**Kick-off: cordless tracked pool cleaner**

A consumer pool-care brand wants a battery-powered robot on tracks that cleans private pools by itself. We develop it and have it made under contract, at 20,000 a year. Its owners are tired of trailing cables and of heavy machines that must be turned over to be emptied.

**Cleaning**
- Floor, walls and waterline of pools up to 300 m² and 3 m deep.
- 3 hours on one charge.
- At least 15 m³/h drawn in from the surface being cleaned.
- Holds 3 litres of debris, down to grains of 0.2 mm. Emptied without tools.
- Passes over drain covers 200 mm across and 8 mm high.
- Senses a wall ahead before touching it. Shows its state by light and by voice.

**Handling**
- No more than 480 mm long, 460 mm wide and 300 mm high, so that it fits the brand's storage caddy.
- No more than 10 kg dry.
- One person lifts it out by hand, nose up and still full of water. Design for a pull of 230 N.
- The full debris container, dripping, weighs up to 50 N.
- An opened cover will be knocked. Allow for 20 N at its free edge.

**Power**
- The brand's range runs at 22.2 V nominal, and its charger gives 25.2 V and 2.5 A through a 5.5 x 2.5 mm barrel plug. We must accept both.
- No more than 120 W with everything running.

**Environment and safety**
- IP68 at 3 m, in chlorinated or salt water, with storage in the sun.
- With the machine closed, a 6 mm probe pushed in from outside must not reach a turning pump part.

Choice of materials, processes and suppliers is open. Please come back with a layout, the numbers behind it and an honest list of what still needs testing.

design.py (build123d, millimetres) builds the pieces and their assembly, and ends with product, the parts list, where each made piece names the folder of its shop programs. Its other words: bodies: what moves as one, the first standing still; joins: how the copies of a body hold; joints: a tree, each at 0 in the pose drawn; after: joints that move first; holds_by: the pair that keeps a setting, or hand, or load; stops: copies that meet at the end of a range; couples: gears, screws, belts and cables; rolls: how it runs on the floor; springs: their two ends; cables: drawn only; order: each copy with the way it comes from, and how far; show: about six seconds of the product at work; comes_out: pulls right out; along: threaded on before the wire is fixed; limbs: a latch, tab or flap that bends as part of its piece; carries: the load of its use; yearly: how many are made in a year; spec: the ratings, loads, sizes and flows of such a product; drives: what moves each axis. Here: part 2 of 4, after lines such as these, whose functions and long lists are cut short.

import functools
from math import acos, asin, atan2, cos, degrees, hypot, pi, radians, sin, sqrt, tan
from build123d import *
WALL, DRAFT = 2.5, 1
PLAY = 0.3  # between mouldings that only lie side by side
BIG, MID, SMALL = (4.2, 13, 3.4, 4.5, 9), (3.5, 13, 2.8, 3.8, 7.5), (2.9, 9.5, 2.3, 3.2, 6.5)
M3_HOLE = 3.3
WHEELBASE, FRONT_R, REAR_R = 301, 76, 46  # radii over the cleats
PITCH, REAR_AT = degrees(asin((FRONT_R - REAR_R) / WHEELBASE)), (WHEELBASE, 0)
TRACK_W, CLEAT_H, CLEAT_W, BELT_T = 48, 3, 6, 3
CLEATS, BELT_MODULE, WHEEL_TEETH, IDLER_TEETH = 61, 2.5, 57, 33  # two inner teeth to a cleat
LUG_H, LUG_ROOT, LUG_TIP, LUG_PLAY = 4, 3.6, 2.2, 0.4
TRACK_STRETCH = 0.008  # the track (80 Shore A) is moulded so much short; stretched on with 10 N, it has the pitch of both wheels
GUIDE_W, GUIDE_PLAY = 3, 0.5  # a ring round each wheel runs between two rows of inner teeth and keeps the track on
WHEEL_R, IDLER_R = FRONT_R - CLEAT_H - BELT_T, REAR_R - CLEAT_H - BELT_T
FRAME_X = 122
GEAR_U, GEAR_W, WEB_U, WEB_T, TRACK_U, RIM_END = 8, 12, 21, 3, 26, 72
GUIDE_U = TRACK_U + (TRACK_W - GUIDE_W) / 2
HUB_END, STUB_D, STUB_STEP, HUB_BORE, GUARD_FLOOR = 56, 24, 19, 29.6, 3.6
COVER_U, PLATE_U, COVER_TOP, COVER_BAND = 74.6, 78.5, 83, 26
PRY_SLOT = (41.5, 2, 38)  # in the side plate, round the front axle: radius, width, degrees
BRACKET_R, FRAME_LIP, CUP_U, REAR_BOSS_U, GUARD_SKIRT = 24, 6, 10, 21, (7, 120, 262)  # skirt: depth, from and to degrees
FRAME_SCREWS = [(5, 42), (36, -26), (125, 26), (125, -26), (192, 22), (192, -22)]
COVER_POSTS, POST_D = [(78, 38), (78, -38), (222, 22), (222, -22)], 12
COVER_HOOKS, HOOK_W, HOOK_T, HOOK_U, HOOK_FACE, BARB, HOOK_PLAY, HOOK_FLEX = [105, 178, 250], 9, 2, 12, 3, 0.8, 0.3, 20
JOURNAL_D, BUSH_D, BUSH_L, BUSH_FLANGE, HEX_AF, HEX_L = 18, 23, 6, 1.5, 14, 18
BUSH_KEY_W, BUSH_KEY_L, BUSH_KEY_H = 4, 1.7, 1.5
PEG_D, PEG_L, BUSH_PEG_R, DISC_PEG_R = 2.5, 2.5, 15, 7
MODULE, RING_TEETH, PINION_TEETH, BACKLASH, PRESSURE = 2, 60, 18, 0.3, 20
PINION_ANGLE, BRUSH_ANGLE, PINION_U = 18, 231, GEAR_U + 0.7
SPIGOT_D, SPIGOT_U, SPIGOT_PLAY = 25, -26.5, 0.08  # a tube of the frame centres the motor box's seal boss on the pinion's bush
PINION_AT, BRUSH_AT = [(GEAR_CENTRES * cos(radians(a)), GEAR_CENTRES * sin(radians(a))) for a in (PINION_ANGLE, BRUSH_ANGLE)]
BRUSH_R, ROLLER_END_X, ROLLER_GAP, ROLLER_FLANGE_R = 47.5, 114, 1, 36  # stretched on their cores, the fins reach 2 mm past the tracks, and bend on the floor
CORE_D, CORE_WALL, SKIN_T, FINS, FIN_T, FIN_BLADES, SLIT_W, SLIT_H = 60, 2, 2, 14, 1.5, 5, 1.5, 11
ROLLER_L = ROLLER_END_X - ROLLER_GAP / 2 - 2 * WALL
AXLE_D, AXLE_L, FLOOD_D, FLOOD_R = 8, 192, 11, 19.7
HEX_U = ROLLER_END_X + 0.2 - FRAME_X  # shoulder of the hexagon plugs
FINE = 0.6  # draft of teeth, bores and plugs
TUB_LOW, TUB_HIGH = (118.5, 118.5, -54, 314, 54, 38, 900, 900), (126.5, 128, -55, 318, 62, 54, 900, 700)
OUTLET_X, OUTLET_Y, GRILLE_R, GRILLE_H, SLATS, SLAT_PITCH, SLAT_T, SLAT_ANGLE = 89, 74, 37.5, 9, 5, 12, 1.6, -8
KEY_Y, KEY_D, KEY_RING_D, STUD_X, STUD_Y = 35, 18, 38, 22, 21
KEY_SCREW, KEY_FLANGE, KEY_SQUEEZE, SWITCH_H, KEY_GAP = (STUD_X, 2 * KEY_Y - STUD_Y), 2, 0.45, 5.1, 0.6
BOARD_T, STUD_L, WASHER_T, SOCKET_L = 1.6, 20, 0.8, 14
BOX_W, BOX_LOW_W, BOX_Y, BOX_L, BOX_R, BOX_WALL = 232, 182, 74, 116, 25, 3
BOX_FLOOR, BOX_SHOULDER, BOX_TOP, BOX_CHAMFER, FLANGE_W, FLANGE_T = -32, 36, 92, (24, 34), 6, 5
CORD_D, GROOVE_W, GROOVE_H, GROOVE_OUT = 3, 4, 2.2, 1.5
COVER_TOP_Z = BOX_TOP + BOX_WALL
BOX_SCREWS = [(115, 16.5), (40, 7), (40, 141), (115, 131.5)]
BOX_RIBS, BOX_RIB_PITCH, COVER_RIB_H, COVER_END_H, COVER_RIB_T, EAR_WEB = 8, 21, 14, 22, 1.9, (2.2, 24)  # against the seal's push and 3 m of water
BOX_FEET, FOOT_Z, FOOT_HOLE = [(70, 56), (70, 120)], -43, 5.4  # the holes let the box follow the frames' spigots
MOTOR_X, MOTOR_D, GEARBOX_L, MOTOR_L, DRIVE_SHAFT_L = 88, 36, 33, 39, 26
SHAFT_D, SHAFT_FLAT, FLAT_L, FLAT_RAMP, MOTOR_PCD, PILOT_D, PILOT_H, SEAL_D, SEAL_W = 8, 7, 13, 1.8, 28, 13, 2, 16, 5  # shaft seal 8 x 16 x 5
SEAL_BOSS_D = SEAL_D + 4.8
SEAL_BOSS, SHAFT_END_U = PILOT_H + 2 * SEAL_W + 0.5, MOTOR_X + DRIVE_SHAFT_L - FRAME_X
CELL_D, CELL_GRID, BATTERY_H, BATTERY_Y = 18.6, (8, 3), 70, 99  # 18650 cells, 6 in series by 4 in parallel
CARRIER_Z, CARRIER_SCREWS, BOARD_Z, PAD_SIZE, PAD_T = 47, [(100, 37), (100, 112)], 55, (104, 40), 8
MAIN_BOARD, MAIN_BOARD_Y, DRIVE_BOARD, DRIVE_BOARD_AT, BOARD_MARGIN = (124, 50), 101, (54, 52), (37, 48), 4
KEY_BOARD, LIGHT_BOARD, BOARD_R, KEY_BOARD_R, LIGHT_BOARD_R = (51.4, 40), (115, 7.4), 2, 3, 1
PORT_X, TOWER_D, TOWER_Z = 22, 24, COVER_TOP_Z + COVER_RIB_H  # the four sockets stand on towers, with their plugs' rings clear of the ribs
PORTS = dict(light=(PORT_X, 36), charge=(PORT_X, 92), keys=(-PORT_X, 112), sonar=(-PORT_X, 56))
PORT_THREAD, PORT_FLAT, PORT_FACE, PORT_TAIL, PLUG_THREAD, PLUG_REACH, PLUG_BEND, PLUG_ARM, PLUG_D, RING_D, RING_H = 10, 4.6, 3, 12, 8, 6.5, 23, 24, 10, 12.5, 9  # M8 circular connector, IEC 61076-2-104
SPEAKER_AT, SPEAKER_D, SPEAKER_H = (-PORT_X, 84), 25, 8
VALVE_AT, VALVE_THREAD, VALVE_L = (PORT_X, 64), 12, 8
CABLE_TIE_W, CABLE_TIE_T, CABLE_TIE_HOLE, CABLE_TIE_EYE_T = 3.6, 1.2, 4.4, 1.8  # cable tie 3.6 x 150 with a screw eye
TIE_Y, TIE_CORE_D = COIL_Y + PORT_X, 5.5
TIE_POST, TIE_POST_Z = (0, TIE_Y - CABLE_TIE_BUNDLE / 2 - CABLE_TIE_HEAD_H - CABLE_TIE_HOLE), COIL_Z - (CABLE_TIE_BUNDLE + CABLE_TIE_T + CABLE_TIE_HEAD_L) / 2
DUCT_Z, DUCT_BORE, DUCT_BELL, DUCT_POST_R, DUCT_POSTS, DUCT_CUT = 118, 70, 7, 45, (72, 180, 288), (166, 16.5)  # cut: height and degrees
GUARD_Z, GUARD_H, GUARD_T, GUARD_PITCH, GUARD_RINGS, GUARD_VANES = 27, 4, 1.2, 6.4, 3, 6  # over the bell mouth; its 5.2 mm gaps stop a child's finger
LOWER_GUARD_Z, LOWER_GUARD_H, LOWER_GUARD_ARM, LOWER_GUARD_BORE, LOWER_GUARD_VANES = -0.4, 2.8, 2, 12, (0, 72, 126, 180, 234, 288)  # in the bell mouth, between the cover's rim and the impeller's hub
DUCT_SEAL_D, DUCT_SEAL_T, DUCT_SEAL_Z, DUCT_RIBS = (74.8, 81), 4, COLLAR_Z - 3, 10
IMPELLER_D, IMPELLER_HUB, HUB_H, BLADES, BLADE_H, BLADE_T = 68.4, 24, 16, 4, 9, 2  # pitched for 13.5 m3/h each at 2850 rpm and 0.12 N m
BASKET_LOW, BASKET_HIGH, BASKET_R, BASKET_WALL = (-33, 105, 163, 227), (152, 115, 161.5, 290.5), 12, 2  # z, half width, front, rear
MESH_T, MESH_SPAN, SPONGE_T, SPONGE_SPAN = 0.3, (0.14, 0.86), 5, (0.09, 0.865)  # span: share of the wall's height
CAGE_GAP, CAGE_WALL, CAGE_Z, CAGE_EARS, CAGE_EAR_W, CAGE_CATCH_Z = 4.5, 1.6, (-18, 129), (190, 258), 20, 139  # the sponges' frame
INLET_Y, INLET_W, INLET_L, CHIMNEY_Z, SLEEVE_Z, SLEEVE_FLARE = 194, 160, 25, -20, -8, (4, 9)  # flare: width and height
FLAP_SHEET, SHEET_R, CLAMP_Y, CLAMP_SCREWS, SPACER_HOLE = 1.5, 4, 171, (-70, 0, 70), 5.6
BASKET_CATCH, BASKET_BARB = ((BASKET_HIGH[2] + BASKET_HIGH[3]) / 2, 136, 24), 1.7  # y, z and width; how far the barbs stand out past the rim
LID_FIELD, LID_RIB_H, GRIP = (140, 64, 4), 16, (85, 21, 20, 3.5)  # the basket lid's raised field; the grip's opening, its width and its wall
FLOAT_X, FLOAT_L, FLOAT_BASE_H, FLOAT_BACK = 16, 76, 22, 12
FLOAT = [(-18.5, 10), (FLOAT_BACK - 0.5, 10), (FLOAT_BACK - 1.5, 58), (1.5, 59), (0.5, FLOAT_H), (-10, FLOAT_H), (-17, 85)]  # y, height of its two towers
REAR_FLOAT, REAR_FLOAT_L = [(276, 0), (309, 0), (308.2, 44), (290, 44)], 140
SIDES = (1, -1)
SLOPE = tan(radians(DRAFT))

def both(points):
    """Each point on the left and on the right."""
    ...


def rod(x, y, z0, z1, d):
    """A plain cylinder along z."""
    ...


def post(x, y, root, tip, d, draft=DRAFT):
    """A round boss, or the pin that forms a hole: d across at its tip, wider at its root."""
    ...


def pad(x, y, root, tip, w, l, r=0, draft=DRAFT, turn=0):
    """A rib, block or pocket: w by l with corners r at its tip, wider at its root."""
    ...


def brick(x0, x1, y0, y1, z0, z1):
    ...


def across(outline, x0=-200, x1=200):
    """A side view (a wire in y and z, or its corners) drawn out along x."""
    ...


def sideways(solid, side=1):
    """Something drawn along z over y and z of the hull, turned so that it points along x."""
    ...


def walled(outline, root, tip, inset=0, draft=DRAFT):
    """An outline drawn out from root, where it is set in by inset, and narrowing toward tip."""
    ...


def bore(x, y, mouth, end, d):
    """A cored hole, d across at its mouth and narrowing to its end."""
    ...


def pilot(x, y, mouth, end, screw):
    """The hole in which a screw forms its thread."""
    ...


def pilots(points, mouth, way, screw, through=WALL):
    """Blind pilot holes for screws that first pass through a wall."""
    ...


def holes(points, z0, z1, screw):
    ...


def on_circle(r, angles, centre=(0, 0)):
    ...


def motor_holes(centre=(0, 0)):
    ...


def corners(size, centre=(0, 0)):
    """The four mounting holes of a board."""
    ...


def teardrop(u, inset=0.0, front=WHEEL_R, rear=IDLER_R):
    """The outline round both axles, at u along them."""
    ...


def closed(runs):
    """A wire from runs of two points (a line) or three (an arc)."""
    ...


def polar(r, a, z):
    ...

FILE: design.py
def gear_outline(z, teeth, root, tip, fat):
    """Involute teeth, the first on +x; fat is added to each flank."""
    pitch = MODULE * teeth / 2
    base, step = pitch * cos(radians(PRESSURE)), 2 * pi / teeth

    def half(r):
        a = acos(min(base / r, 1))
        return step / 4 + tan(radians(PRESSURE)) - radians(PRESSURE) - tan(a) + a + fat / base

    low, runs = max(root, base), []
    flank = [low, (low + tip) / 2, tip]
    for a in (k * step for k in range(teeth)):
        up, down = [polar(r, a - half(r), z) for r in flank], [polar(r, a + half(r), z) for r in flank[::-1]]
        foot = [polar(root, a - half(low), z), polar(root, a + half(low), z)]
        runs += [[foot[0], up[0]]] * (root < low) + [up, [up[2], polar(tip, a, z), down[0]], down] + [[down[2], foot[1]]] * (root < low)
        runs.append([foot[1], polar(root, a + step / 2, z), polar(root, a + step - half(low), z)])
    return closed(runs)


def gear_body(teeth, root, tip, fat, u0, u1):
    less = (u1 - u0) * tan(radians(FINE))
    return Solid.make_loft([gear_outline(u0, teeth, root, tip, fat), gear_outline(u1, teeth, root - less, tip - less, fat - less)], ruled=True)


def sprocket(teeth, r, first, u0, u1):
    """A rim with two rows of grooves for the track's inner teeth, the first at that angle, and the guide ring between them."""
    def outline(z, less):
        step, deep, runs = 2 * pi / teeth, r - LUG_H - LUG_PLAY - less, []
        land = r - less
        mouth, floor = (LUG_ROOT / 2 + LUG_PLAY + less) / r, (LUG_TIP / 2 + LUG_PLAY + less) / deep
        for a in (radians(first) + k * step for k in range(teeth)):
            groove = [polar(land, a - mouth, z), polar(deep, a - floor, z), polar(deep, a + floor, z), polar(land, a + mouth, z)]
            runs += [groove[:2], groove[1:3], groove[2:], [groove[3], polar(land, a + step / 2, z), polar(land, a + step - mouth, z)]]
        return closed(runs)

    rows = [Solid.make_loft([outline(root, 0), outline(end, abs(end - root) * tan(radians(FINE)))], ruled=True) for root, end in ((GUIDE_U, u0), (GUIDE_U + GUIDE_W, u1))]
    return rod(0, 0, GUIDE_U, GUIDE_U + GUIDE_W, 2 * r + 0.2).fuse(*rows).solid()


def hexagon(root, tip, af):
    """A hexagon plug or socket, af across flats at its root."""
    with BuildPart() as plug:
        with BuildSketch(Plane((0, 0, root), x_dir=(1, 0, 0), z_dir=(0, 0, tip - root))):
            RegularPolygon(af / 2, 6, major_radius=False)
        extrude(amount=abs(tip - root), taper=FINE)
    return plug.part.solid()


def d_bore(mouth, end):
    """The bore for a motor's 8 mm shaft with its flat: snug at its end."""
    flat = SHAFT_FLAT - SHAFT_D / 2 + 0.02
    return post(0, 0, mouth, end, SHAFT_D + 0.02, FINE) & pad(flat - 9, 0, mouth, end, 18, 18, draft=FINE)


def journal(root, tip):
    return bore(0, 0, root, tip, JOURNAL_D + 0.05)


def make_track():
    """As moulded: laid out as it runs on its wheels, then shortened about its middle by its stretch."""
    slack = 1 / (1 + TRACK_STRETCH)
    wrap = acos((WHEEL_R - IDLER_R) / WHEELBASE)
    r0, r1, straight = BELT_MODULE * WHEEL_TEETH / 2, BELT_MODULE * IDLER_TEETH / 2, WHEELBASE * sin(wrap)
    front, length = r0 * (pi - wrap), 2 * (r0 * (pi - wrap) + straight + r1 * wrap)

    def at(s, out):
        """The point s along the pitch line from the front, and out from the belt's inner face."""
        s = (s + length / 2) % length - length / 2
        run = min(max(abs(s) - front, 0), straight)
        a = pi - min(abs(s), front) / r0 - max(abs(s) - front - straight, 0) / r1
        r = (WHEEL_R + (IDLER_R - WHEEL_R) * run / straight + BELT_MODULE / 2) * slack - BELT_MODULE / 2 + out
        return (WHEELBASE * (0.5 + (run / straight - 0.5) * slack) + r * cos(a), r * sin(a) * (1 if s > 0 else -1), 0)

    def land(s0, s1, out):
        a, m, b = [Vector(at(s, out)) for s in (s0, (s0 + s1) / 2, s1)]
        return [a, m, b] if ((a + b) / 2 - m).length > 0.005 else [a, b]

    outer, inner, channel, step = [], [], [], length / CLEATS
    for s in (k * step for k in range(CLEATS)):
        foot, top = CLEAT_W / 2, BELT_T + CLEAT_H
        cleat = [at(s - foot, BELT_T), at(s - foot + 1, top - 0.6), at(s, top), at(s + foot - 1, top - 0.6), at(s + foot, BELT_T)]
        outer += [cleat[:2], cleat[1:4], cleat[3:], land(s + foot, s + step - foot, BELT_T)]
        for t in (s, s + step / 2):
            lug = [at(t - LUG_ROOT / 2, 0), at(t - LUG_TIP / 2, -LUG_H), at(t + LUG_TIP / 2, -LUG_H), at(t + LUG_ROOT / 2, 0)]
            gap = land(t + LUG_ROOT / 2, t + step / 2 - LUG_ROOT / 2, 0)
            inner += [lug[:2], lug[1:3], lug[2:], gap]
            channel += [lug[::3], gap]
    with BuildPart() as track:
        extrude(Face(closed(outer), [closed(inner)]), TRACK_W, dir=(0, 0, 1))
        extrude(Face(closed(channel).translate((0, 0, GUIDE_U - TRACK_U - GUIDE_PLAY))), GUIDE_W + 2 * GUIDE_PLAY, dir=(0, 0, 1), mode=Mode.SUBTRACT)  # the way of the guide rings
    return track.part


def bush_key(at, root, way, out=0.0, play=0.0):
    """The lug under a bush's flange, or with play its notch, which runs out by so much more."""
    length = 1 + BUSH_KEY_L + play + out
    return pad(at[0] + BUSH_D / 2 - 1 + length / 2, at[1], root, root + way * (BUSH_KEY_H + play), length, BUSH_KEY_W + 2 * play)


def bush_seat(at, mouth, way):
    """A straight seat with a lead-in, and a notch that is open on the bosses' ends."""
    lead_in = post(*at, mouth, mouth + way, BUSH_D, 20)
    return lead_in.fuse(rod(*at, mouth + way, mouth + way * BUSH_L, BUSH_D), bush_key(at, mouth, way, 2 * (way < 0), 0.2)).solid()


def frame_hollows():
    """What is hollowed from the inner face: the stub axle, a bush's seat, and the cups over the tub's bosses and the cover's hooks."""
    stub = post(0, 0, -1, STUB_STEP - WALL, 31).fuse(post(0, 0, STUB_STEP - WALL, HUB_END - 2, STUB_D - 2 * WALL, FINE)).cut(post(0, 0, HUB_END, HUB_END - 12, BIG[4]))
    return [stub.solid(), bush_seat(REAR_AT, 0, 1), *[post(x, y, -1, CUP_U, BIG[4] + 0.4) for x, y in FRAME_SCREWS], *[post(x, 0, -1, HOOK_U, 15) for x in COVER_HOOKS]]


def spigot_bore():
    """It slips over the motor box's seal boss, behind a lead-in."""
    boss_end = MOTOR_X + SEAL_BOSS - FRAME_X
    d = SEAL_BOSS_D + 2 * SPIGOT_PLAY + 2 * boss_end * tan(radians(FINE))
    return post(*PINION_AT, SPIGOT_U, 0, d, FINE).fuse(post(*PINION_AT, SPIGOT_U, SPIGOT_U + 1.7, SEAL_BOSS_D, 30)).solid()


def cover_sockets():
    return [post(x, y, 15, WALL, POST_D + 0.3) for x, y in COVER_POSTS]


@functools.cache
def make_frame_left():
    guard, (depth, a0, a1) = TRACK_U - 1, GUARD_SKIRT
    shape = dict(front=WHEEL_R - 1, rear=BRACKET_R)
    with BuildPart() as frame:
        add(Solid.make_loft([teardrop(0, 0, **shape), teardrop(FRAME_LIP, 0.1, **shape)], ruled=True))
        add(Solid.make_loft([teardrop(WALL, 2.1, **shape), teardrop(FRAME_LIP + 1, 2, **shape)], ruled=True), mode=Mode.SUBTRACT)
        add(post(0, 0, 0, guard, 2 * (WHEEL_R - guard * tan(radians(FINE))), FINE))  # gear guard
        add(post(0, 0, guard + 1, GUARD_FLOOR, 2 * (WHEEL_R - 2.8), FINE), mode=Mode.SUBTRACT)
        with BuildSketch(Plane.XZ.rotated((0, 0, a0))):  # its skirt, inward over the brush's end
            Polygon((WHEEL_R, 0), (WHEEL_R - 2.4, 0), (WHEEL_R - 2.2, -depth), (WHEEL_R - 0.15, -depth), align=None)
        revolve(axis=Axis.Z, revolution_arc=a1 - a0)
        add([post(0, 0, 1, STUB_STEP, 36), post(0, 0, STUB_STEP, HUB_END + 0.5, STUB_D, FINE)])  # stub axle
        add([post(*at, 1, BUSH_L, BUSH_D + 5) for at in (PINION_AT, BRUSH_AT)] + [post(*REAR_AT, 1, REAR_BOSS_U, BUSH_D + 5)])
        add(post(*BRUSH_AT, 0, HEX_U + 0.1, BUSH_D + 4).cut(post(*BRUSH_AT, HEX_U, 0, BUSH_D - 1)))  # thrust collar of the front brush
        add(post(*PINION_AT, 0, SPIGOT_U, SPIGOT_D, FINE).cut(spigot_bore()))
        add([post(x, y, 1, CUP_U + WALL, BIG[4] + 5) for x, y in FRAME_SCREWS] + [post(x, y, 1, 14, POST_D + 4.6) for x, y in COVER_POSTS])
        add([post(x, 0, 1, HOOK_U + WALL, 19.6) for x in COVER_HOOKS])
        add([pad(173, y, 1, FRAME_LIP, 200, 1.4, turn=-y / 3) for y in (10, -10)])  # ribs
        add([*frame_hollows(), *cover_sockets()], mode=Mode.SUBTRACT)
        add([bush_seat(at, BUSH_L, -1) for at in (PINION_AT, BRUSH_AT)] + [bush_seat(REAR_AT, REAR_BOSS_U, -1), post(*REAR_AT, REAR_BOSS_U, BUSH_L, BUSH_D - 0.8)], mode=Mode.SUBTRACT)
        add([*holes(FRAME_SCREWS, CUP_U - 1, CUP_U + 4, BIG), pilot(0, 0, HUB_END + 0.5, HUB_END - 13, BIG)], mode=Mode.SUBTRACT)
        add([brick(x - HOOK_W / 2 - 0.5, x + HOOK_W / 2 + 0.5, -HOOK_FACE - 0.15, HOOK_FACE + 0.15, HOOK_U - 1, HOOK_U + 4) for x in COVER_HOOKS], mode=Mode.SUBTRACT)
        add([rod(s * BUSH_PEG_R, 0, STUB_STEP - 3, STUB_STEP + 1, PEG_D + 0.2) for s in SIDES], mode=Mode.SUBTRACT)
        add([rod(s * DISC_PEG_R, 0, HUB_END - 3, HUB_END + 1, PEG_D + 0.2) for s in SIDES], mode=Mode.SUBTRACT)
    return frame.part


def make_frame_right():
    with BuildPart() as frame:
        add(make_frame_left())
        mirror(about=Plane.XZ, mode=Mode.REPLACE)
    return frame.part


def make_bush():
    """Flanged bush of pinions, brush gears and idlers. Its lug keeps it from turning, and what runs in it keeps it in. The flange's underside is at z = 0"""
    with BuildPart() as bush:
        with BuildSketch(Plane.XZ):
            r, seat, taper = JOURNAL_D / 2 + 0.18, BUSH_D / 2 + 0.045, BUSH_L * tan(radians(FINE))
            Polygon((r + taper, -BUSH_L), (seat - 0.5, -BUSH_L), (seat - taper, -BUSH_L + 1), (seat, 0), (seat + 2, 0), (seat + 2, BUSH_FLANGE), (r + 0.5, BUSH_FLANGE), (r, 0), align=None)
        revolve(axis=Axis.Z)
        add(bush_key((0, 0), 0, -1))
    return bush.part


def wheel_bush_bore():
    return post(0, 0, STUB_STEP - 1, HUB_END + 0.5, STUB_D + 0.15, FINE)


def make_wheel_bush():
    with BuildPart() as bush:
        add([post(0, 0, STUB_STEP, HUB_END, HUB_BORE - 0.3, FINE), rod(0, 0, STUB_STEP, WEB_U - 0.2, 37)])
        chamfer(bush.edges().group_by(Axis.Z)[-1], 0.5)
        add(wheel_bush_bore(), mode=Mode.SUBTRACT)
        add([rod(s * BUSH_PEG_R, 0, STUB_STEP - PEG_L, STUB_STEP, PEG_D) for s in SIDES])  # lugs that key it to the frame
    return bush.part


def make_wheel_disc():
    """Its inner face is at z = 0"""
    with BuildPart() as disc:
        Cylinder(21, WALL, align=(Align.CENTER, Align.CENTER, Align.MIN))
        chamfer(disc.edges().group_by(Axis.Z)[-1], 0.8)
        add([rod(s * DISC_PEG_R, 0, -PEG_L, 0, PEG_D) for s in SIDES])
        Hole(BIG[3] / 2)
    return disc.part


def wheel_dish():
    return post(0, 0, RIM_END + 1, WEB_U + WEB_T, 2 * (WHEEL_R - LUG_H - 3.2), FINE)


def hub_bore():
    return post(0, 0, WEB_U - 1, HUB_END, HUB_BORE, FINE)


def make_wheel():
    """Four spokes between the hub and a grooved rim, with the ring gear behind them"""
    pitch, web = MODULE * RING_TEETH / 2, WEB_U + WEB_T
    with BuildPart() as wheel:
        add([sprocket(WHEEL_TEETH, WHEEL_R, 180, TRACK_U + 1, RIM_END), post(0, 0, TRACK_U + 1, GEAR_U, 2 * (pitch + 4.9), FINE)])
        add([wheel_dish(), gear_body(RING_TEETH, pitch - 0.8 * MODULE, pitch + 1.25 * MODULE, BACKLASH / 4, GEAR_U - 1, WEB_U)], mode=Mode.SUBTRACT)
        add(post(0, 0, web, HUB_END, HUB_BORE + 5))
        add([pad(*on_circle(40, [a + s * 9])[0], web, web + 18, 47, 1.6, turn=a + s * 12) for a in range(0, 360, 90) for s in SIDES])
        with BuildSketch(Plane.XY.offset(WEB_U)) as windows:
            with PolarLocations(42, 4, start_angle=45):
                Trapezoid(42, 26, 62, rotation=90)
            Circle(pitch - 5, mode=Mode.INTERSECT)
            fillet(windows.vertices(), 4)
        extrude(amount=WEB_T, mode=Mode.SUBTRACT)
        add(hub_bore(), mode=Mode.SUBTRACT)
    return wheel.part


def idler_bore():
    return post(0, 0, PLATE_U, 0, 12, FINE).fuse(post(0, 0, 0, HEX_U - HEX_L + WALL, 8.6, FINE)).solid()


def idler_dish():
    return post(0, 0, RIM_END + 1, TRACK_U - 0.5, 2 * (IDLER_R - LUG_H - 3.2), FINE)


def make_idler():
    web = TRACK_U - 0.5
    with BuildPart() as idler:
        add([sprocket(IDLER_TEETH, IDLER_R, 0, TRACK_U + 1, RIM_END), post(0, 0, TRACK_U + 1, web - WALL, 2 * (IDLER_R - LUG_H - 0.9), FINE)])
        add(idler_dish(), mode=Mode.SUBTRACT)
        add([post(0, 0, web, PLATE_U - 0.5, JOURNAL_D - 0.4, FINE), journal(web - WALL, HEX_U), hexagon(HEX_U, HEX_U - HEX_L, HEX_AF)])
        add([pad(*at, web, RIM_END - 16, 26, 1.2, draft=FINE, turn=a) for a in range(0, 360, 60) for at in on_circle(21, [a])])
        add(idler_bore(), mode=Mode.SUBTRACT)
    return idler.part


def gear_hollow(u):
    """The ring-shaped coring in a small gear's outer face."""
    return post(0, 0, GEAR_U + GEAR_W + 1, u + WALL, 26).cut(post(0, 0, GEAR_U, GEAR_U + GEAR_W + 2, 16.6)).solid()


def small_gear(u):
    pitch = MODULE * PINION_TEETH / 2
    with BuildPart() as gear:
        add(gear_body(PINION_TEETH, pitch - 1.25 * MODULE, pitch + MODULE, -BACKLASH / 4, u, GEAR_U + GEAR_W))
        add(gear_hollow(u), mode=Mode.SUBTRACT)
    return gear.part


def pinion_bore():
    return post(0, 0, GEAR_U + GEAR_W + 1, SHAFT_END_U + WALL, 11.6, FINE)


def make_pinion():
    with BuildPart() as pinion:
        add([small_gear(PINION_U), journal(PINION_U, SHAFT_END_U), post(0, 0, SHAFT_END_U, SHAFT_END_U - FLAT_L + 0.5, 13.5)])
        add([pinion_bore(), d_bore(SHAFT_END_U - FLAT_L, SHAFT_END_U)], mode=Mode.SUBTRACT)
        Hole(M3_HOLE / 2)
    return pinion.part


def brush_gear_bore():
    return post(0, 0, GEAR_U + GEAR_W + 1, HEX_U + WALL, 12, FINE).fuse(post(0, 0, 0, HEX_U - HEX_L + WALL, 8.6, FINE)).solid()


def make_brush_gear():
    with BuildPart() as gear:
        add([small_gear(GEAR_U), journal(GEAR_U, HEX_U), hexagon(HEX_U, HEX_U - HEX_L, HEX_AF)])
        add(brush_gear_bore(), mode=Mode.SUBTRACT)
    return gear.part


def roller_socket():
    return hexagon(0.2, -HEX_L - 1, HEX_AF - 0.04)


def make_roller_end():
    """Its outer face is at z = 0. Six holes flood the roller, and drain it."""
    spigot = CORE_D - 2 * CORE_WALL
    with BuildPart() as end:
        add([rod(0, 0, -WALL, 0, 2 * ROLLER_FLANGE_R), post(0, 0, -WALL, -12, spigot - 0.4)])
        add(post(0, 0, -13, -WALL, spigot - 4.6), mode=Mode.SUBTRACT)
        add([post(0, 0, -WALL, -HEX_L - 1 - WALL, HEX_AF + 5.6), post(0, 0, -HEX_L - 1, -HEX_L - 11, AXLE_D + 4.6)])
        add([pad(*at, -WALL, -11, 17.5, 1.3, turn=a) for a in range(30, 360, 60) for at in on_circle(17.8, [a])])
        add([roller_socket(), post(0, 0, -HEX_L - 12, -HEX_L, AXLE_D + 0.1, FINE)], mode=Mode.SUBTRACT)
        with PolarLocations(FLOOD_R, 6):
            Hole(FLOOD_D / 2)
    return end.part


def make_roller_core():
    with BuildPart() as core:
        with BuildSketch():
            Circle(CORE_D / 2)
            Circle(CORE_D / 2 - CORE_WALL, mode=Mode.SUBTRACT)
        extrude(amount=ROLLER_L)
    return core.part


def make_roller_skin():
    """A soft sleeve, 2% tight on its core, with fins slit into blades that are staggered like bricks."""
    blade, tip = ROLLER_L / FIN_BLADES, BRUSH_R
    with BuildPart() as skin:
        with BuildSketch():
            Circle(CORE_D / 2 + SKIN_T)
            Circle(CORE_D / 2 - 0.6, mode=Mode.SUBTRACT)
        extrude(amount=ROLLER_L)
        for odd in (0, 1):
            with BuildSketch(*[Plane(Rot(0, 0, k * 360 / FINS) * Plane.XZ.offset(-FIN_T / 2).location) for k in range(odd, FINS, 2)]):
                with Locations((CORE_D / 2 + 1, 0)):
                    Rectangle(tip - CORE_D / 2 - 1, ROLLER_L, align=Align.MIN)
                with Locations([(tip, (k + 1 - odd / 2) * blade) for k in range(FIN_BLADES - 1 + odd)]):
                    Rectangle(2 * SLIT_H, SLIT_W, mode=Mode.SUBTRACT)
            extrude(amount=FIN_T)
    return skin.part


def make_roller_axle():
    """It carries the inner ends of both halves of a brush, and floats between the hexagon plugs"""
    with BuildPart() as axle:
        Cylinder(AXLE_D / 2, AXLE_L)
    return axle.part


def make_side_rim():
    plate = PLATE_U + WALL
    with BuildPart() as rim:
        with BuildSketch(Plane.XZ.shift_origin((-WHEEL_R, 0, 0))):
            with BuildLine():
                edge = ThreePointArc((1.5, COVER_U + 1.4), (2.7, PLATE_U + 0.3), (5.5, plate - 0.6))
                face = ThreePointArc(edge @ 1, (15, COVER_TOP - 0.6), (COVER_BAND, COVER_TOP))
                Polyline(face @ 1, (COVER_BAND + 0.2, plate), (COVER_BAND - 5, plate), (COVER_BAND - 5.1, plate - 1), (15, plate - 1.3), (6.3, PLATE_U - 0.8), (4.2, COVER_U + 1.4),
                         (4.1, COVER_U), (1.45, COVER_U), edge @ 0)
            make_face()
        sweep(path=teardrop(0), is_frenet=False)
    return rim.part

def make_side_plate():
    """The sunk black field of the side cover, seamed to the rim; its back carries the posts and hooks."""
    with BuildPart() as plate:
        extrude(Face(teardrop(PLATE_U, COVER_BAND - 4.8)), WALL, dir=(0, 0, 1))
        add([post(x, y, PLATE_U, WALL, POST_D, FINE) for x, y in COVER_POSTS] + [post(WHEELBASE, 0, PLATE_U, PLATE_U - 12, 13.1, FINE)])
        add([post(x, y, WALL - 1, PLATE_U, POST_D - 5, FINE) for x, y in COVER_POSTS] + [post(WHEELBASE, 0, PLATE_U - 13, PLATE_U, 9.6, FINE)], mode=Mode.SUBTRACT)
        for x in COVER_HOOKS:
            with BuildPart():
                with BuildSketch(Plane.YZ.offset(x - HOOK_W)):
                    face, back, tip = HOOK_FACE, HOOK_FACE - HOOK_T, HOOK_FACE + BARB + 0.15
                    Polygon((face, PLATE_U), (face, HOOK_U - HOOK_PLAY), (tip, HOOK_U - HOOK_PLAY), (tip, HOOK_U - 1.2), (face - 0.6, HOOK_U - 5), (back, HOOK_U - 5), (back - 1.2, PLATE_U), align=None)
                extrude(amount=2 * HOOK_W)
                add(pad(x, 0, PLATE_U, HOOK_U - 6, HOOK_W, 12, draft=FINE), mode=Mode.INTERSECT)
            with BuildPart():  # a buttress leaves only the hook's tip to flex
                add(across([(back, PLATE_U), (back, HOOK_U + HOOK_FLEX), (back - 2, HOOK_U + HOOK_FLEX), (back - 13, PLATE_U)], x - 5, x + 5))
                add(pad(x, 0, PLATE_U, HOOK_U + HOOK_FLEX - 1, 1, 40, draft=FINE), mode=Mode.INTERSECT)
        with BuildSketch(Plane.XY.offset(PLATE_U)):  # a blade goes in here to pry the cover off
            with BuildLine(mode=Mode.PRIVATE):
                arc = CenterArc((0, 0), PRY_SLOT[0], 180 - PRY_SLOT[2] / 2, PRY_SLOT[2])
            SlotArc(arc, PRY_SLOT[1])
        extrude(amount=WALL, mode=Mode.SUBTRACT)
    return plate.part


# ---------------------------------------------------------------- motor box and pumps


def box_block(root, tip, grow):
    """The box's outline, grown by so much at tip."""
    return pad(0, BOX_Y, root, tip, BOX_W + 2 * grow, BOX_L + 2 * grow, BOX_R + grow, FINE)


def box_body(inset=0.0):
    """Wide above, for the pump motors; narrow below, where the drive shafts leave; cut away over the front brush."""
    top, floor, (dy, dz) = BOX_TOP + inset, BOX_FLOOR + inset, BOX_CHAMFER
    front, low = BOX_Y - BOX_L / 2, BOX_LOW_W / 2 - inset
    with BuildPart() as body:
        add(box_block(top, floor, -inset - (BOX_TOP - floor) * tan(radians(FINE))))
        lean = (BOX_SHOULDER - PINION_AT[1] + MOTOR_D / 2 + 2) * tan(radians(FINE)) * bool(inset)
        with BuildSketch(Plane.XZ):
            Polygon((low - lean * 0.8, floor), (200, floor), (200, BOX_SHOULDER + inset + 2), (low + lean, BOX_SHOULDER + inset), align=None)
            mirror(about=Plane.YZ)
        extrude(amount=200, both=True, mode=Mode.SUBTRACT)
        shift = inset * hypot(dy, dz) / dz
        add(across([(front + shift - dy, BOX_FLOOR + 2 * dz), (front + shift + dy, BOX_FLOOR), (front - 40, BOX_FLOOR)]), mode=Mode.SUBTRACT)
    return body.part.solid()


def box_flange(z0, z1):
    """The outline that box and cover share, with an ear for each screw."""
    with BuildPart() as flange:
        with BuildSketch(Plane.XY.offset(z0)):
            with Locations((0, BOX_Y)):
                RectangleRounded(BOX_W + 2 * FLANGE_W, BOX_L + 2 * FLANGE_W, BOX_R + FLANGE_W)
            with Locations(both(BOX_SCREWS)):
                Circle(5.5)
        extrude(amount=z1 - z0)
    return flange.part.solid()


def seal_seat(at, face):
    """From a motor's face outward: the bore of its pilot, the shoulder and seat of two shaft seals, and their lead-in."""
    shoulder, mouth = face + PILOT_H, face + SEAL_BOSS
    return Pos(*at) * turned((0, face - 2), (PILOT_D / 2, face - 2), (PILOT_D / 2, shoulder), (SEAL_D / 2 - 0.05, shoulder), (SEAL_D / 2 + 0.04, mouth - 1), (SEAL_D / 2 + 0.5, mouth),
                             (SEAL_D / 2 + 0.5, mouth + 1), (0, mouth + 1)).solid()


def motor_bores():
    """Through each side wall: the seals' seat and the motor's screw holes."""
    return [seal_seat(PINION_AT, MOTOR_X), *[rod(y, z, MOTOR_X - 2, MOTOR_X + SEAL_BOSS + 1, M3_HOLE) for y, z in motor_holes(PINION_AT)]]


def ear_webs():
    """Each ties a screw's boss to the wall, so that the flange doesn't bend open."""
    webs, (thick, deep) = [], EAR_WEB
    for x, y in both(BOX_SCREWS):
        reach_x, reach_y = BOX_W / 2 - BOX_R, BOX_L / 2 - BOX_R
        out = degrees(atan2(y - min(max(y, BOX_Y - reach_y), BOX_Y + reach_y), x - min(max(x, -reach_x), reach_x)))
        web = across([(1, BOX_TOP - 1), (1, BOX_TOP - 11.5), (-9, BOX_TOP - deep), (-11, BOX_TOP - deep), (-11, BOX_TOP - 1)], -5, 5) & pad(0, 0, BOX_TOP, BOX_TOP - deep - 1, thick, 40, draft=FINE)
        webs.append(Pos(x, y) * Rot(0, 0, out - 90) * web)
    return webs


def make_motor_box():
    floor, (nx, ny) = BOX_FLOOR + BOX_WALL, CELL_GRID
    with BuildPart() as box:
        add([box_body(), box_flange(BOX_TOP - FLANGE_T + 1, BOX_TOP), box_block(BOX_TOP - FLANGE_T + 1, BOX_TOP - FLANGE_T, FLANGE_W - 1)])
        add([post(x, y, BOX_TOP - 1, BOX_TOP - 12, MID[4]) for x, y in both(BOX_SCREWS)] + [post(x, y, BOX_FLOOR, FOOT_Z, BIG[4]) for x, y in both(BOX_FEET)])
        add([sideways(post(*PINION_AT, BOX_LOW_W / 2, MOTOR_X + SEAL_BOSS, SEAL_BOSS_D, FINE), s) for s in SIDES])
        add(ear_webs())
        add([pad((k - (BOX_RIBS - 1) / 2) * BOX_RIB_PITCH, BOX_Y + BOX_L / 2 + 1.2, BOX_TOP - FLANGE_T + 1, BOX_FLOOR + 8, 1.2, 6.6, draft=FINE) for k in range(BOX_RIBS)])
        with BuildPart(mode=Mode.SUBTRACT):
            add(box_body(BOX_WALL))
            add([sideways(pad(*PINION_AT, MOTOR_X + 2, MOTOR_X, 26, 26), s) for s in SIDES], mode=Mode.SUBTRACT)  # seats, square to the gearboxes' axis
            add([post(x, y, BOX_SHOULDER, CARRIER_Z, SMALL[4]) for x, y in both(CARRIER_SCREWS)], mode=Mode.SUBTRACT)
            add([pad(s * (nx * CELL_D / 2 + 1.4), BATTERY_Y, BOX_FLOOR, floor + 12, 1.5, 36) for s in SIDES], mode=Mode.SUBTRACT)  # these locate the battery
            add([pad(0, BATTERY_Y - ny * CELL_D / 2 - 1.4, BOX_FLOOR, floor + 12, 110, 1.5)], mode=Mode.SUBTRACT)
        with BuildSketch(Plane.XY.offset(BOX_TOP)):  # groove of the 3 mm cord seal
            with Locations((0, BOX_Y)):
                for grow, mode in ((GROOVE_OUT + GROOVE_W / 2, Mode.ADD), (GROOVE_OUT - GROOVE_W / 2, Mode.SUBTRACT)):
                    RectangleRounded(BOX_W + 2 * grow, BOX_L + 2 * grow, BOX_R + grow, mode=mode)
        extrude(amount=-GROOVE_H, mode=Mode.SUBTRACT)
        add([sideways(hole, s) for hole in motor_bores() for s in SIDES], mode=Mode.SUBTRACT)
        add([pilot(x, y, BOX_TOP, BOX_TOP - 13, MID) for x, y in both(BOX_SCREWS)], mode=Mode.SUBTRACT)
        add([*pilots(both(BOX_FEET), FOOT_Z, 1, BIG), *pilots(both(CARRIER_SCREWS), CARRIER_Z, -1, SMALL)], mode=Mode.SUBTRACT)
    return box.part


def duct_posts():
    return both(on_circle(DUCT_POST_R, DUCT_POSTS, (OUTLET_X, OUTLET_Y)))


def tower_rooms():
    """Cored from the dry side: the sockets' towers, and the tie's post up to a wall under its screw."""
    return [*[post(x, y, BOX_TOP - 1, TOWER_Z - BOX_WALL, TOWER_D - 2 * WALL) for x, y in PORTS.values()], post(*TIE_POST, BOX_TOP - 1, TIE_POST_Z - BIG[1] - WALL, TIE_CORE_D)]


def port_place(name, z):
    """At a socket, with +y the way its plug's lead leaves: aft on the left, ahead on the right."""
    x, y = PORTS[name]
    return Location((x, y, z), (0, 0, 180 * (x < 0)))


def make_box_cover():
    pumps = both([(OUTLET_X, OUTLET_Y)])
    with BuildPart() as cover:
        add([box_flange(BOX_TOP, COVER_TOP_Z), box_block(BOX_TOP, BOX_TOP - 2.5, -BOX_WALL - PLAY)])
        add(box_block(BOX_TOP - 3, BOX_TOP, -BOX_WALL - PLAY - 1.6), mode=Mode.SUBTRACT)  # leaves a locating lip
        add([post(x, y, COVER_TOP_Z, BOX_TOP + SEAL_BOSS, SEAL_BOSS_D) for x, y in pumps] + [post(x, y, COVER_TOP_Z, DUCT_Z - LOWER_GUARD_ARM, MID[4]) for x, y in duct_posts()])
        with BuildPart():  # a rim over the seal, highest at the ends, where the screws are farthest apart, and three ribs across; two gaps at the rear let the water run off
            top, ends, rib_x = COVER_TOP_Z + COVER_RIB_H, COVER_TOP_Z + COVER_END_H, OUTLET_X - DUCT_POST_R
            add(box_block(COVER_TOP_Z, ends, GROOVE_OUT + COVER_RIB_T / 2))
            add(box_block(ends, COVER_TOP_Z, GROOVE_OUT - COVER_RIB_T / 2 - 0.25), mode=Mode.SUBTRACT)
            with BuildSketch(Plane.XZ):
                Polygon((0, top), (OUTLET_X - 20, top), (OUTLET_X + 5, ends + 1), (0, ends + 1), align=None)
                mirror(about=Plane.YZ)
            extrude(amount=-200, mode=Mode.SUBTRACT)
            add([pad(x, BOX_Y, COVER_TOP_Z, top, COVER_RIB_T, BOX_L + 2 * GROOVE_OUT, draft=FINE) for x in (-rib_x, 0, rib_x)])
            add([pad(s * rib_x, BOX_Y + BOX_L / 2, top + 1, COVER_TOP_Z, 10, 8) for s in SIDES], mode=Mode.SUBTRACT)
        add([post(x, y, COVER_TOP_Z, TOWER_Z, TOWER_D) for x, y in PORTS.values()] + [post(*TIE_POST, COVER_TOP_Z, TIE_POST_Z, BIG[4])])
        add(pilots([TIE_POST], TIE_POST_Z, -1, BIG, CABLE_TIE_EYE_T), mode=Mode.SUBTRACT)
        add(post(*SPEAKER_AT, BOX_TOP, BOX_TOP - 3, SPEAKER_D + 3.6))  # the speaker drives the closed wall
        add([rod(*SPEAKER_AT, BOX_TOP - 4, BOX_TOP, SPEAKER_D + 0.3), rod(*VALVE_AT, BOX_TOP - 1, COVER_TOP_Z + 1, VALVE_THREAD + 0.2), *tower_rooms()], mode=Mode.SUBTRACT)
        add([seal_seat(at, BOX_TOP) for at in pumps], mode=Mode.SUBTRACT)
        add([rod(*at, BOX_TOP - 1, DUCT_Z, M3_HOLE) for pump in pumps for at in motor_holes(pump)], mode=Mode.SUBTRACT)
        add([pilot(x, y, DUCT_Z - LOWER_GUARD_ARM, COVER_TOP_Z, MID) for x, y in duct_posts()] + holes(both(BOX_SCREWS), BOX_TOP - 1, COVER_TOP_Z + 1, MID), mode=Mode.SUBTRACT)
        keyed = rod(0, 0, -BOX_WALL - 1, 1, PORT_THREAD + 0.2).cut(brick(-9, 9, PORT_FLAT + 0.1, 9, -9, 9))  # a flat clocks each socket
        add([port_place(name, TOWER_Z) * keyed for name in PORTS], mode=Mode.SUBTRACT)
    return cover.part


def board_holes():
    return corners(MAIN_BOARD, (0, MAIN_BOARD_Y)) + both(corners(DRIVE_BOARD, DRIVE_BOARD_AT))


def make_carrier():
    """It holds the battery down and carries the three boards."""
    top = CARRIER_Z + WALL
    with BuildPart() as carrier:
        with BuildSketch(Plane.XY.offset(CARRIER_Z)) as plate:
            with Locations((0, BOX_Y)):
                Rectangle(132, 106)
            for x, y in CARRIER_SCREWS:
                with Locations((0, y)):
                    Rectangle(2 * x + 12, 18)
            fillet(plate.vertices(), 2.5)
            with Locations((0, 46)):
                RectangleRounded(17, 40, 4, mode=Mode.SUBTRACT)  # way for the leads of battery and track motors
            with Locations(both(CARRIER_SCREWS)):
                Circle(SMALL[3] / 2, mode=Mode.SUBTRACT)
        extrude(amount=WALL)
        add([post(x, y, top, BOARD_Z, SMALL[4] - 0.5) for x, y in board_holes()])
        add([pad(s * 83, y + k * 7, top, top + 4, 36, 1.4) for _, y in CARRIER_SCREWS for s in SIDES for k in SIDES])
        add([pilot(x, y, BOARD_Z, CARRIER_Z - 1, SMALL) for x, y in board_holes()], mode=Mode.SUBTRACT)
    return carrier.part


def flat_piece(size, thick, r, punched=(), d=SMALL[3]):
    """A board, pad or flap round its own middle."""
    with BuildPart() as flat:
        with BuildSketch():
            RectangleRounded(*size, r)
            if punched:
                with Locations(list(punched)):
                    Circle(d / 2, mode=Mode.SUBTRACT)
        extrude(amount=thick)
    return flat.part


def make_main_board():
    return flat_piece(MAIN_BOARD, BOARD_T, BOARD_R, corners(MAIN_BOARD))


def make_drive_board():
    return flat_piece(DRIVE_BOARD, BOARD_T, BOARD_R, corners(DRIVE_BOARD))


def make_key_board():
    return flat_piece(KEY_BOARD, BOARD_T, KEY_BOARD_R, [(x, y - KEY_Y) for x, y in both([(STUD_X, STUD_Y), KEY_SCREW])])


def make_light_board():
    return flat_piece(LIGHT_BOARD, BOARD_T, LIGHT_BOARD_R)


def make_battery_pad():
    return flat_piece(PAD_SIZE, PAD_T, SHEET_R)


def make_duct():
    """Bell mouth at z = 0, with a finger guard over the impeller; the top is cut to follow the deck, and falls toward +x."""
    r, high, lean = DUCT_BORE / 2, DUCT_CUT[0] - DUCT_Z + 14, tan(radians(FINE))
    with BuildPart() as duct:
        with BuildSketch(Plane.XZ):
            with BuildLine():
                bell = RadiusArc((r + DUCT_BELL, 0), (r + (GUARD_Z - DUCT_BELL - 1) * lean, DUCT_BELL + 1), DUCT_BELL + 1)
                back = RadiusArc((r + 2.7, DUCT_BELL + 1), (r + DUCT_BELL + 1, WALL), -DUCT_BELL + 1)
                Polyline(bell @ 1, (r, GUARD_Z), (r + (high - GUARD_Z) * lean, high), (r + 2.7 - high * lean, high), back @ 0)
                Polyline(back @ 1, (r + DUCT_BELL + 1, 0), bell @ 0)
            make_face()
            with Locations([(r + GUARD_T / 2 - k * GUARD_PITCH, GUARD_Z) for k in range(1, GUARD_RINGS + 2)]):
                Trapezoid(GUARD_T + 0.1, GUARD_H, 90 - DRAFT, align=(Align.CENTER, Align.MIN))
            with Locations((0, GUARD_Z)):
                Rectangle(r + GUARD_T / 2 - (GUARD_RINGS + 1) * GUARD_PITCH, 2, align=Align.MIN)
        revolve(axis=Axis.Z)
        add([pad(*on_circle(r - 12, [a])[0], GUARD_Z, GUARD_Z + GUARD_H - 0.3, 26, GUARD_T + 0.3, turn=a) for a in range(0, 360, 360 // GUARD_VANES)])
        with BuildPart():  # the seal lies on these ribs
            add([pad(*on_circle(DUCT_SEAL_D[1] / 2 - 2, [a])[0], WALL, DUCT_SEAL_Z - DUCT_Z, 4, 1.2, draft=FINE, turn=a) for a in range(180 // DUCT_RIBS, 360, 360 // DUCT_RIBS)])
            add(post(0, 0, 0, DUCT_BELL, DUCT_BORE + 2, 25), mode=Mode.SUBTRACT)
        split(bisect_by=Plane.XY.offset(DUCT_CUT[0] - DUCT_Z).rotated((0, DUCT_CUT[1], 0)), keep=Keep.BOTTOM)
        with BuildSketch():
            with Locations(on_circle(DUCT_POST_R, DUCT_POSTS)):
                Circle(5.5)
            Circle(r + DUCT_BELL + 0.3, mode=Mode.SUBTRACT)
        extrude(amount=WALL)
        add([rod(x, y, WALL, 12, 7.4) for x, y in on_circle(DUCT_POST_R, DUCT_POSTS)] + holes(on_circle(DUCT_POST_R, DUCT_POSTS), -1, 4, MID), mode=Mode.SUBTRACT)
    return duct.part


def make_lower_guard():
    """It keeps fingers off the impeller while the basket is out. The duct's lower mouth is at z = 0; three arms pass under it to the cover's posts."""
    r, z, posts = (DUCT_BORE + GUARD_T) / 2, LOWER_GUARD_Z, on_circle(DUCT_POST_R, DUCT_POSTS)
    with BuildPart() as guard:
        with BuildSketch(Plane.XZ):
            with Locations([(r - k * GUARD_PITCH, z) for k in range(GUARD_RINGS + 2)]):
                Trapezoid(GUARD_T + 0.1, LOWER_GUARD_H, 90 - DRAFT, align=(Align.CENTER, Align.MIN))
            with Locations((LOWER_GUARD_BORE / 2, z)):  # the shaft passes through here
                Rectangle(r - (GUARD_RINGS + 1) * GUARD_PITCH - LOWER_GUARD_BORE / 2, 2, align=Align.MIN)
        revolve(axis=Axis.Z)
        add([pad(*on_circle(DUCT_BORE / 2 - 12, [a])[0], z, z + LOWER_GUARD_H - 0.3, 26, GUARD_T + 0.3, turn=a) for a in LOWER_GUARD_VANES])
        add([pad(*on_circle(DUCT_POST_R - 9, [a])[0], -LOWER_GUARD_ARM, 0, 18, 7, draft=0, turn=a) for a in DUCT_POSTS] + [rod(x, y, -LOWER_GUARD_ARM, 0, 11) for x, y in posts])
        add(holes(posts, -LOWER_GUARD_ARM - 1, 1, MID), mode=Mode.SUBTRACT)
    return guard.part


def make_duct_seal():
    """A foam ring between duct and deck, so that the jet doesn't run back into the hull."""
    with BuildPart() as seal:
        with BuildSketch():
            Circle(DUCT_SEAL_D[1] / 2)
            Circle(DUCT_SEAL_D[0] / 2, mode=Mode.SUBTRACT)
        extrude(amount=DUCT_SEAL_T)
    return seal.part


def blade(k, under=0.0, over=0.0):
    """One twisted blade, steep at the hub and flat at the tip; under and over add to its thickness."""
    def chord(x, half, drop):
        top, low = -2 - drop, -2 - BLADE_H + drop
        return Wire.make_polygon([(x, -half, top + over), (x, half, low + BLADE_T + over), (x, half, low - under), (x, -half, top - BLADE_T - under)])

    return Solid.make_loft([chord(IMPELLER_HUB / 2 - 5, 5, 0), chord(IMPELLER_D / 2 + 1, 21, 0.5)], ruled=True).rotate(Axis.Z, k * 360 / BLADES)


def impeller_room():
    return post(0, 0, -HUB_H - 2, 0, IMPELLER_HUB - 4.2)


@functools.cache
def make_impeller_left():
    """The end of the motor's shaft is at z = 0. It lifts water when it turns anticlockwise, seen from above."""
    with BuildPart() as impeller:
        add([blade(k) for k in range(BLADES)])
        add(rod(0, 0, -30, 10, IMPELLER_D), mode=Mode.INTERSECT)
        add(post(0, 0, -HUB_H, WALL, IMPELLER_HUB, FINE))
        fillet(impeller.edges().group_by(Axis.Z)[-1], 2)
        with BuildPart(mode=Mode.SUBTRACT):  # under each blade the hub is drafted the other way
            add([blade(k, under=HUB_H + 2, over=-BLADE_T) for k in range(BLADES)])
            add(post(0, 0, WALL, -HUB_H - 2, IMPELLER_HUB - 0.4, FINE), mode=Mode.SUBTRACT)
        add(impeller_room(), mode=Mode.SUBTRACT)
        add(post(0, 0, 0, -FLAT_L + 0.5, 12.6))
        add(d_bore(-FLAT_L, 0), mode=Mode.SUBTRACT)
        Hole(M3_HOLE / 2)
    return impeller.part


def make_impeller_right():
    with BuildPart() as impeller:
        add(make_impeller_left())
        mirror(about=Plane.XZ, mode=Mode.REPLACE)
    return impeller.part


def float_block(outline, length):
    with BuildPart() as block:
        with BuildSketch(Plane.YZ) as side:
            Polygon(*outline, align=None)
            fillet(side.vertices().filter_by_position(Axis.Y, FLOAT_BASE_H, 200), 3)
        extrude(amount=length, both=True)
        add(pad(0, outline[0][0], 0, 130, length - 260 * SLOPE, 200), mode=Mode.INTERSECT)
    return block.part


def make_float():
    """It fills the tub's bow, and rises on both sides of the sonar."""
    with BuildPart() as block:
        add(walled(TUB_LOW, 0, FLOAT_BASE_H, WALL - 0.5))
        add(across([(FLOAT_BACK, 0), (FLOAT_BACK - 0.4, FLOAT_BASE_H + 1), (400, FLOAT_BASE_H + 1), (400, 0)]), mode=Mode.SUBTRACT)
        with Locations(both([(FLOAT_X + FLOAT_L / 2, 0)])):
            add(float_block(FLOAT, FLOAT_L))
    return block.part


def make_rear_float():
    return float_block(REAR_FLOAT, REAR_FLOAT_L)


# ---------------------------------------------------------------- filter and inlet


def basket_size(z):
    """Half width, front and rear of the basket at that height."""
    t = (z - BASKET_LOW[0]) / (BASKET_HIGH[0] - BASKET_LOW[0])
    return [a + (b - a) * t for a, b in zip(BASKET_LOW[1:], BASKET_HIGH[1:])]


def basket_body(inset, z0, z1):
    def level(z):
        w, y0, y1 = basket_size(z)
        outline = Wire.make_rect(2 * (w - inset), y1 - y0 - 2 * inset, Plane((0, (y0 + y1) / 2, z)))
        return outline.fillet_2d(BASKET_R - inset, outline.vertices())

    return Solid.make_loft([level(z0), level(z1)], ruled=True)


def wall_point(wall, s, t, inset=BASKET_WALL):
    """On the flat of a basket wall: s along it and t up it, both 0 to 1."""
    z = BASKET_LOW[0] + t * (BASKET_HIGH[0] - BASKET_LOW[0])
    w, y0, y1 = basket_size(z)
    x, y = (2 * s - 1) * (w - BASKET_R), y0 + BASKET_R + s * (y1 - y0 - 2 * BASKET_R)
    return Vector(*dict(front=(x, y0 + inset), rear=(-x, y1 - inset), left=(w - inset, y), right=(inset - w, y))[wall], z)


def mesh_plane(wall):
    """The inner face of a wall; its z points into the wall, except on the right."""
    low, high = wall_point(wall, 0, MESH_SPAN[0]), wall_point(wall, 0, MESH_SPAN[1])
    along = wall_point(wall, 1, MESH_SPAN[0]) - low
    plane = Plane(low, x_dir=along, z_dir=along.cross(high - low))
    return plane.offset(-MESH_T) if wall == "right" else plane


def mesh_outline(wall):
    plane = mesh_plane(wall)
    return [tuple(plane.to_local_coords(wall_point(wall, s, t)))[:2] for s, t in ((0.01, MESH_SPAN[0]), (0.99, MESH_SPAN[0]), (0.99, MESH_SPAN[1]), (0.01, MESH_SPAN[1]))]


def mesh_panel(wall, z0=0.0, z1=MESH_T):
    with BuildPart() as panel:
        with BuildSketch(Plane.XY.offset(z0)):
            Polygon(*mesh_outline(wall), align=None)
        extrude(amount=z1 - z0)
    return panel.part


def make_front_mesh():
    return mesh_panel("front")


def make_rear_mesh():
    return mesh_panel("rear")


def make_side_mesh():
    return mesh_panel("left")


WALLS = dict(front=4, rear=4, left=2, right=2)  # columns of windows


def sleeve(wall, foot, top):
    """The sleeve that drops over the chimney, with its flared mouth: its bore, or with wall its outside."""
    (wide, high), size = SLEEVE_FLARE, (INLET_W + 5 + 2 * wall, INLET_L + 5 + 2 * wall, 5.5 + wall)
    flare = pad(0, INLET_Y, foot, BASKET_LOW[0] + high, *size, draft=degrees(atan2(wide, high)))
    return pad(0, INLET_Y, foot, top, *size).fuse(flare).solid()


def sleeve_bore():
    return sleeve(0, BASKET_LOW[0] - 1, SLEEVE_Z + 1)


def wall_windows(inset):
    """The windows of all four walls, 5 deep from that inset outward."""
    (t0, t1), windows = MESH_SPAN, []
    for wall, columns in WALLS.items():
        bar = 0.05 / columns + 0.04 * (columns == 2)
        spans = [(k / columns + bar * (1 + (k == 0)), (k + 1) / columns - bar * (1 + (k == columns - 1))) for k in range(columns)]
        sill = 0.009 if wall == "rear" else 0.001  # square to the leaning wall
        for (a, b), (c, d) in ((span, row) for span in spans for row in ((t0 + 0.025, 0.485), (0.515, t1 - 0.025))):
            frames = [[wall_point(wall, s, t, depth) for s, t in ((a - e, c - f), (b + e, c - f), (b + e, d + e), (a - e, d + e))] for depth, e, f in ((inset, 0, 0), (inset - 5, 0.001, sill))]
            windows.append(Solid.make_loft([Wire.make_polygon(frame) for frame in frames], ruled=True))
    return windows


def sponge_pegs():
    """One beside each upper corner of each sponge."""
    pegs = []
    for wall, out in dict(front=(0, -1, 0), rear=(0, 1, 0), left=(1, 0, 0), right=(-1, 0, 0)).items():
        a, b = [wall_point(wall, s, SPONGE_SPAN[1] - 0.02, 1) for s in (0, 1)]
        pegs += [Solid.make_cone(1.5, 1.4, 4.5, Plane(p + (p - q).normalized() * 1.8, z_dir=out)) for p, q in ((a, b), (b, a))]
    return pegs


def make_basket():
    z0, z1 = BASKET_LOW[0], BASKET_HIGH[0]
    with BuildPart() as basket:
        add(basket_body(0, z0, z1))
        add(across([(BASKET_HIGH[3] - 0.8, z1), (BASKET_HIGH[3] + 2, z1), (BASKET_HIGH[3] + 2, z1 - 8), (BASKET_HIGH[3] - 0.2, z1 - 8)]), mode=Mode.SUBTRACT)  # breaks the rim's sharp rear edge
        y, z, wide = BASKET_CATCH
        with BuildSketch(Plane.XZ.offset(-y)):  # barbs for the lid
            x = basket_size(z)[0]
            tip = BASKET_HIGH[1] + BASKET_BARB
            Polygon((x - 1, z), (tip, z), (tip, z + 0.8), (x - 1, z + 8), align=None)
            mirror(about=Plane.YZ)
        extrude(amount=wide / 2 - 5, both=True)
        with BuildSketch(*[Plane.XZ.offset(-y) for y in CAGE_EARS]):  # barbs for the sponges' frame
            x = basket_size(CAGE_CATCH_Z)[0]
            tip = x + CAGE_GAP + BARB
            Polygon((x - 1, CAGE_CATCH_Z + 0.1), (tip, CAGE_CATCH_Z), (tip, CAGE_CATCH_Z - 0.5), (tip - 1.3, CAGE_CATCH_Z - 3.9), (x - 1, CAGE_CATCH_Z - 4), align=None)
            mirror(about=Plane.YZ)
        extrude(amount=CAGE_EAR_W / 2 - 5, both=True)
        ledge = wall_point("front", 0, SPONGE_SPAN[1]).Z + 0.1
        add([basket_body(-3, ledge, ledge + CAGE_WALL), *sponge_pegs()])  # these keep the sponges from sliding up or sideways
        with BuildPart(mode=Mode.SUBTRACT):
            add(basket_body(BASKET_WALL, z0 + BASKET_WALL, z1 + 1))
            add(sleeve(BASKET_WALL, z0, SLEEVE_Z), mode=Mode.SUBTRACT)
            add([post(x, CLAMP_Y, z0, SLEEVE_Z, SMALL[4] - 0.5).cut(pilot(x, CLAMP_Y, SLEEVE_Z + 0.5, z0 + BASKET_WALL, SMALL)) for x in CLAMP_SCREWS], mode=Mode.SUBTRACT)
        add(sleeve_bore(), mode=Mode.SUBTRACT)
        add(wall_windows(BASKET_WALL + 1), mode=Mode.SUBTRACT)
        add([mesh_plane(wall) * (mesh_panel("left", 0, 2) if wall == "right" else mesh_panel(wall, -2, MESH_T)) for wall in WALLS], mode=Mode.SUBTRACT)
    return basket.part


def lid_tab_windows():
    y, z, wide = BASKET_CATCH
    return [brick(s * (BASKET_HIGH[1] - 0.2), s * (BASKET_HIGH[1] + 6), y - wide / 2 + 4, y + wide / 2 - 4, z - 0.4, z + 6) for s in SIDES]


def grip_opening():
    y, foot, (long, high, wide, _) = BASKET_CATCH[0], BASKET_HIGH[0] + BASKET_WALL + LID_FIELD[2], GRIP
    return Plane.XZ.offset(-y) * pad(0, foot + high / 2 + 0.5, wide / 2 + 2, -wide / 2 - 2, long, high, 4, FINE)


def field_room():
    return pad(0, BASKET_CATCH[0], BASKET_HIGH[0] - 1, BASKET_HIGH[0] + LID_FIELD[2], LID_FIELD[0] - 2 * BASKET_WALL, LID_FIELD[1] - 2 * BASKET_WALL, 6)


def make_basket_lid():
    """The same both ways round. Two deep ribs lead the basket's weight from the tabs to the grip."""
    top, w, y0, y1 = BASKET_HIGH
    y, z, wide = BASKET_CATCH
    field, (long, high, grip_w, wall) = top + BASKET_WALL + LID_FIELD[2], GRIP
    with BuildPart() as lid:
        add([pad(0, y, top, top + BASKET_WALL, 2 * w + 4.6, y1 - y0, BASKET_R + 2.3), pad(0, y, top, top - 4, 2 * w - 5.4, y1 - y0 - 7.6, BASKET_R - 2)])
        add(pad(0, y, top - 5, top, 2 * w - 8.6, y1 - y0 - 10.8, BASKET_R - 3.6), mode=Mode.SUBTRACT)
        add(pad(0, y, top + BASKET_WALL, field, *LID_FIELD[:2], 8))
        add(field_room(), mode=Mode.SUBTRACT)
        add([pad(0, y + s * grip_w / 2, top + 1, top - LID_RIB_H, 2 * w - 7, 1.3, draft=FINE) for s in SIDES])
        add([pad(0, y + s * grip_w / 2, field - 1, top + 1, LID_FIELD[0] - 2, 1.3 + 2 * (LID_RIB_H + 1) * tan(radians(FINE)), draft=FINE) for s in SIDES])
        add([pad(s * (w + 1.3), y, top, z - 4, 1.5, wide) for s in SIDES])  # tabs that snap over the basket's barbs
        add(lid_tab_windows(), mode=Mode.SUBTRACT)
        with BuildPart() as grip:
            add(pad(0, y, field, field + high + wall + 0.5, long + 2 * WALL, grip_w))
            fillet(grip.edges().group_by(Axis.Z)[-1].filter_by(Axis.Y), 6.3)
            add(grip_opening(), mode=Mode.SUBTRACT)
    return lid.part


def sponge_plane(wall):
    """The outer face of a wall; its z points outward, except on the right."""
    low, high = [wall_point(wall, 0, t, 0) for t in SPONGE_SPAN]
    along = wall_point(wall, 1, SPONGE_SPAN[0], 0) - low
    return Plane(low, x_dir=along, z_dir=along.cross(high - low))


def sponge_outline(wall):
    plane, (t0, t1) = sponge_plane(wall), SPONGE_SPAN
    t0 += 0.008 * (wall == "rear")  # the leaning one stands on its outer edge
    return [tuple(plane.to_local_coords(wall_point(wall, s, t, 0)))[:2] for s, t in ((0, t0), (1, t0), (1, t1), (0, t1))]


def sponge_place(wall):
    return sponge_plane(wall).offset(-SPONGE_T * (wall == "right")).location


def make_sponge(wall="front"):
    """Reticulated filter foam, cut from sheet; its frame presses it on the basket."""
    with BuildPart() as sponge:
        with BuildSketch():
            Polygon(*sponge_outline(wall), align=None)
        extrude(amount=SPONGE_T)
    return sponge.part


def make_rear_sponge():
    return make_sponge("rear")


def make_side_sponge():
    return make_sponge("left")


def make_sponge_frame():
    """A cage with a ledge on which the four sponges stand. It goes on from below, and its four ears snap over the basket's barbs."""
    (foot, rim), top = CAGE_Z, CAGE_CATCH_Z + 4
    with BuildPart() as cage:
        add(basket_body(-CAGE_GAP - CAGE_WALL, foot, top))
        add([basket_body(-CAGE_GAP, foot + CAGE_WALL, top + 1), basket_body(-0.5, foot - 1, rim)], mode=Mode.SUBTRACT)
        with BuildPart(mode=Mode.SUBTRACT):
            add(brick(-200, 200, 0, 400, rim, top + 1))
            add([pad(0, y, rim, top + 1, 400, CAGE_EAR_W) for y in CAGE_EARS], mode=Mode.SUBTRACT)
        add([brick(-200, 200, y - CAGE_EAR_W / 2 + 4, y + CAGE_EAR_W / 2 - 4, CAGE_CATCH_Z - 4.5, CAGE_CATCH_Z + 0.15) for y in CAGE_EARS], mode=Mode.SUBTRACT)
        add(wall_windows(1 - CAGE_GAP), mode=Mode.SUBTRACT)
    return cage.part
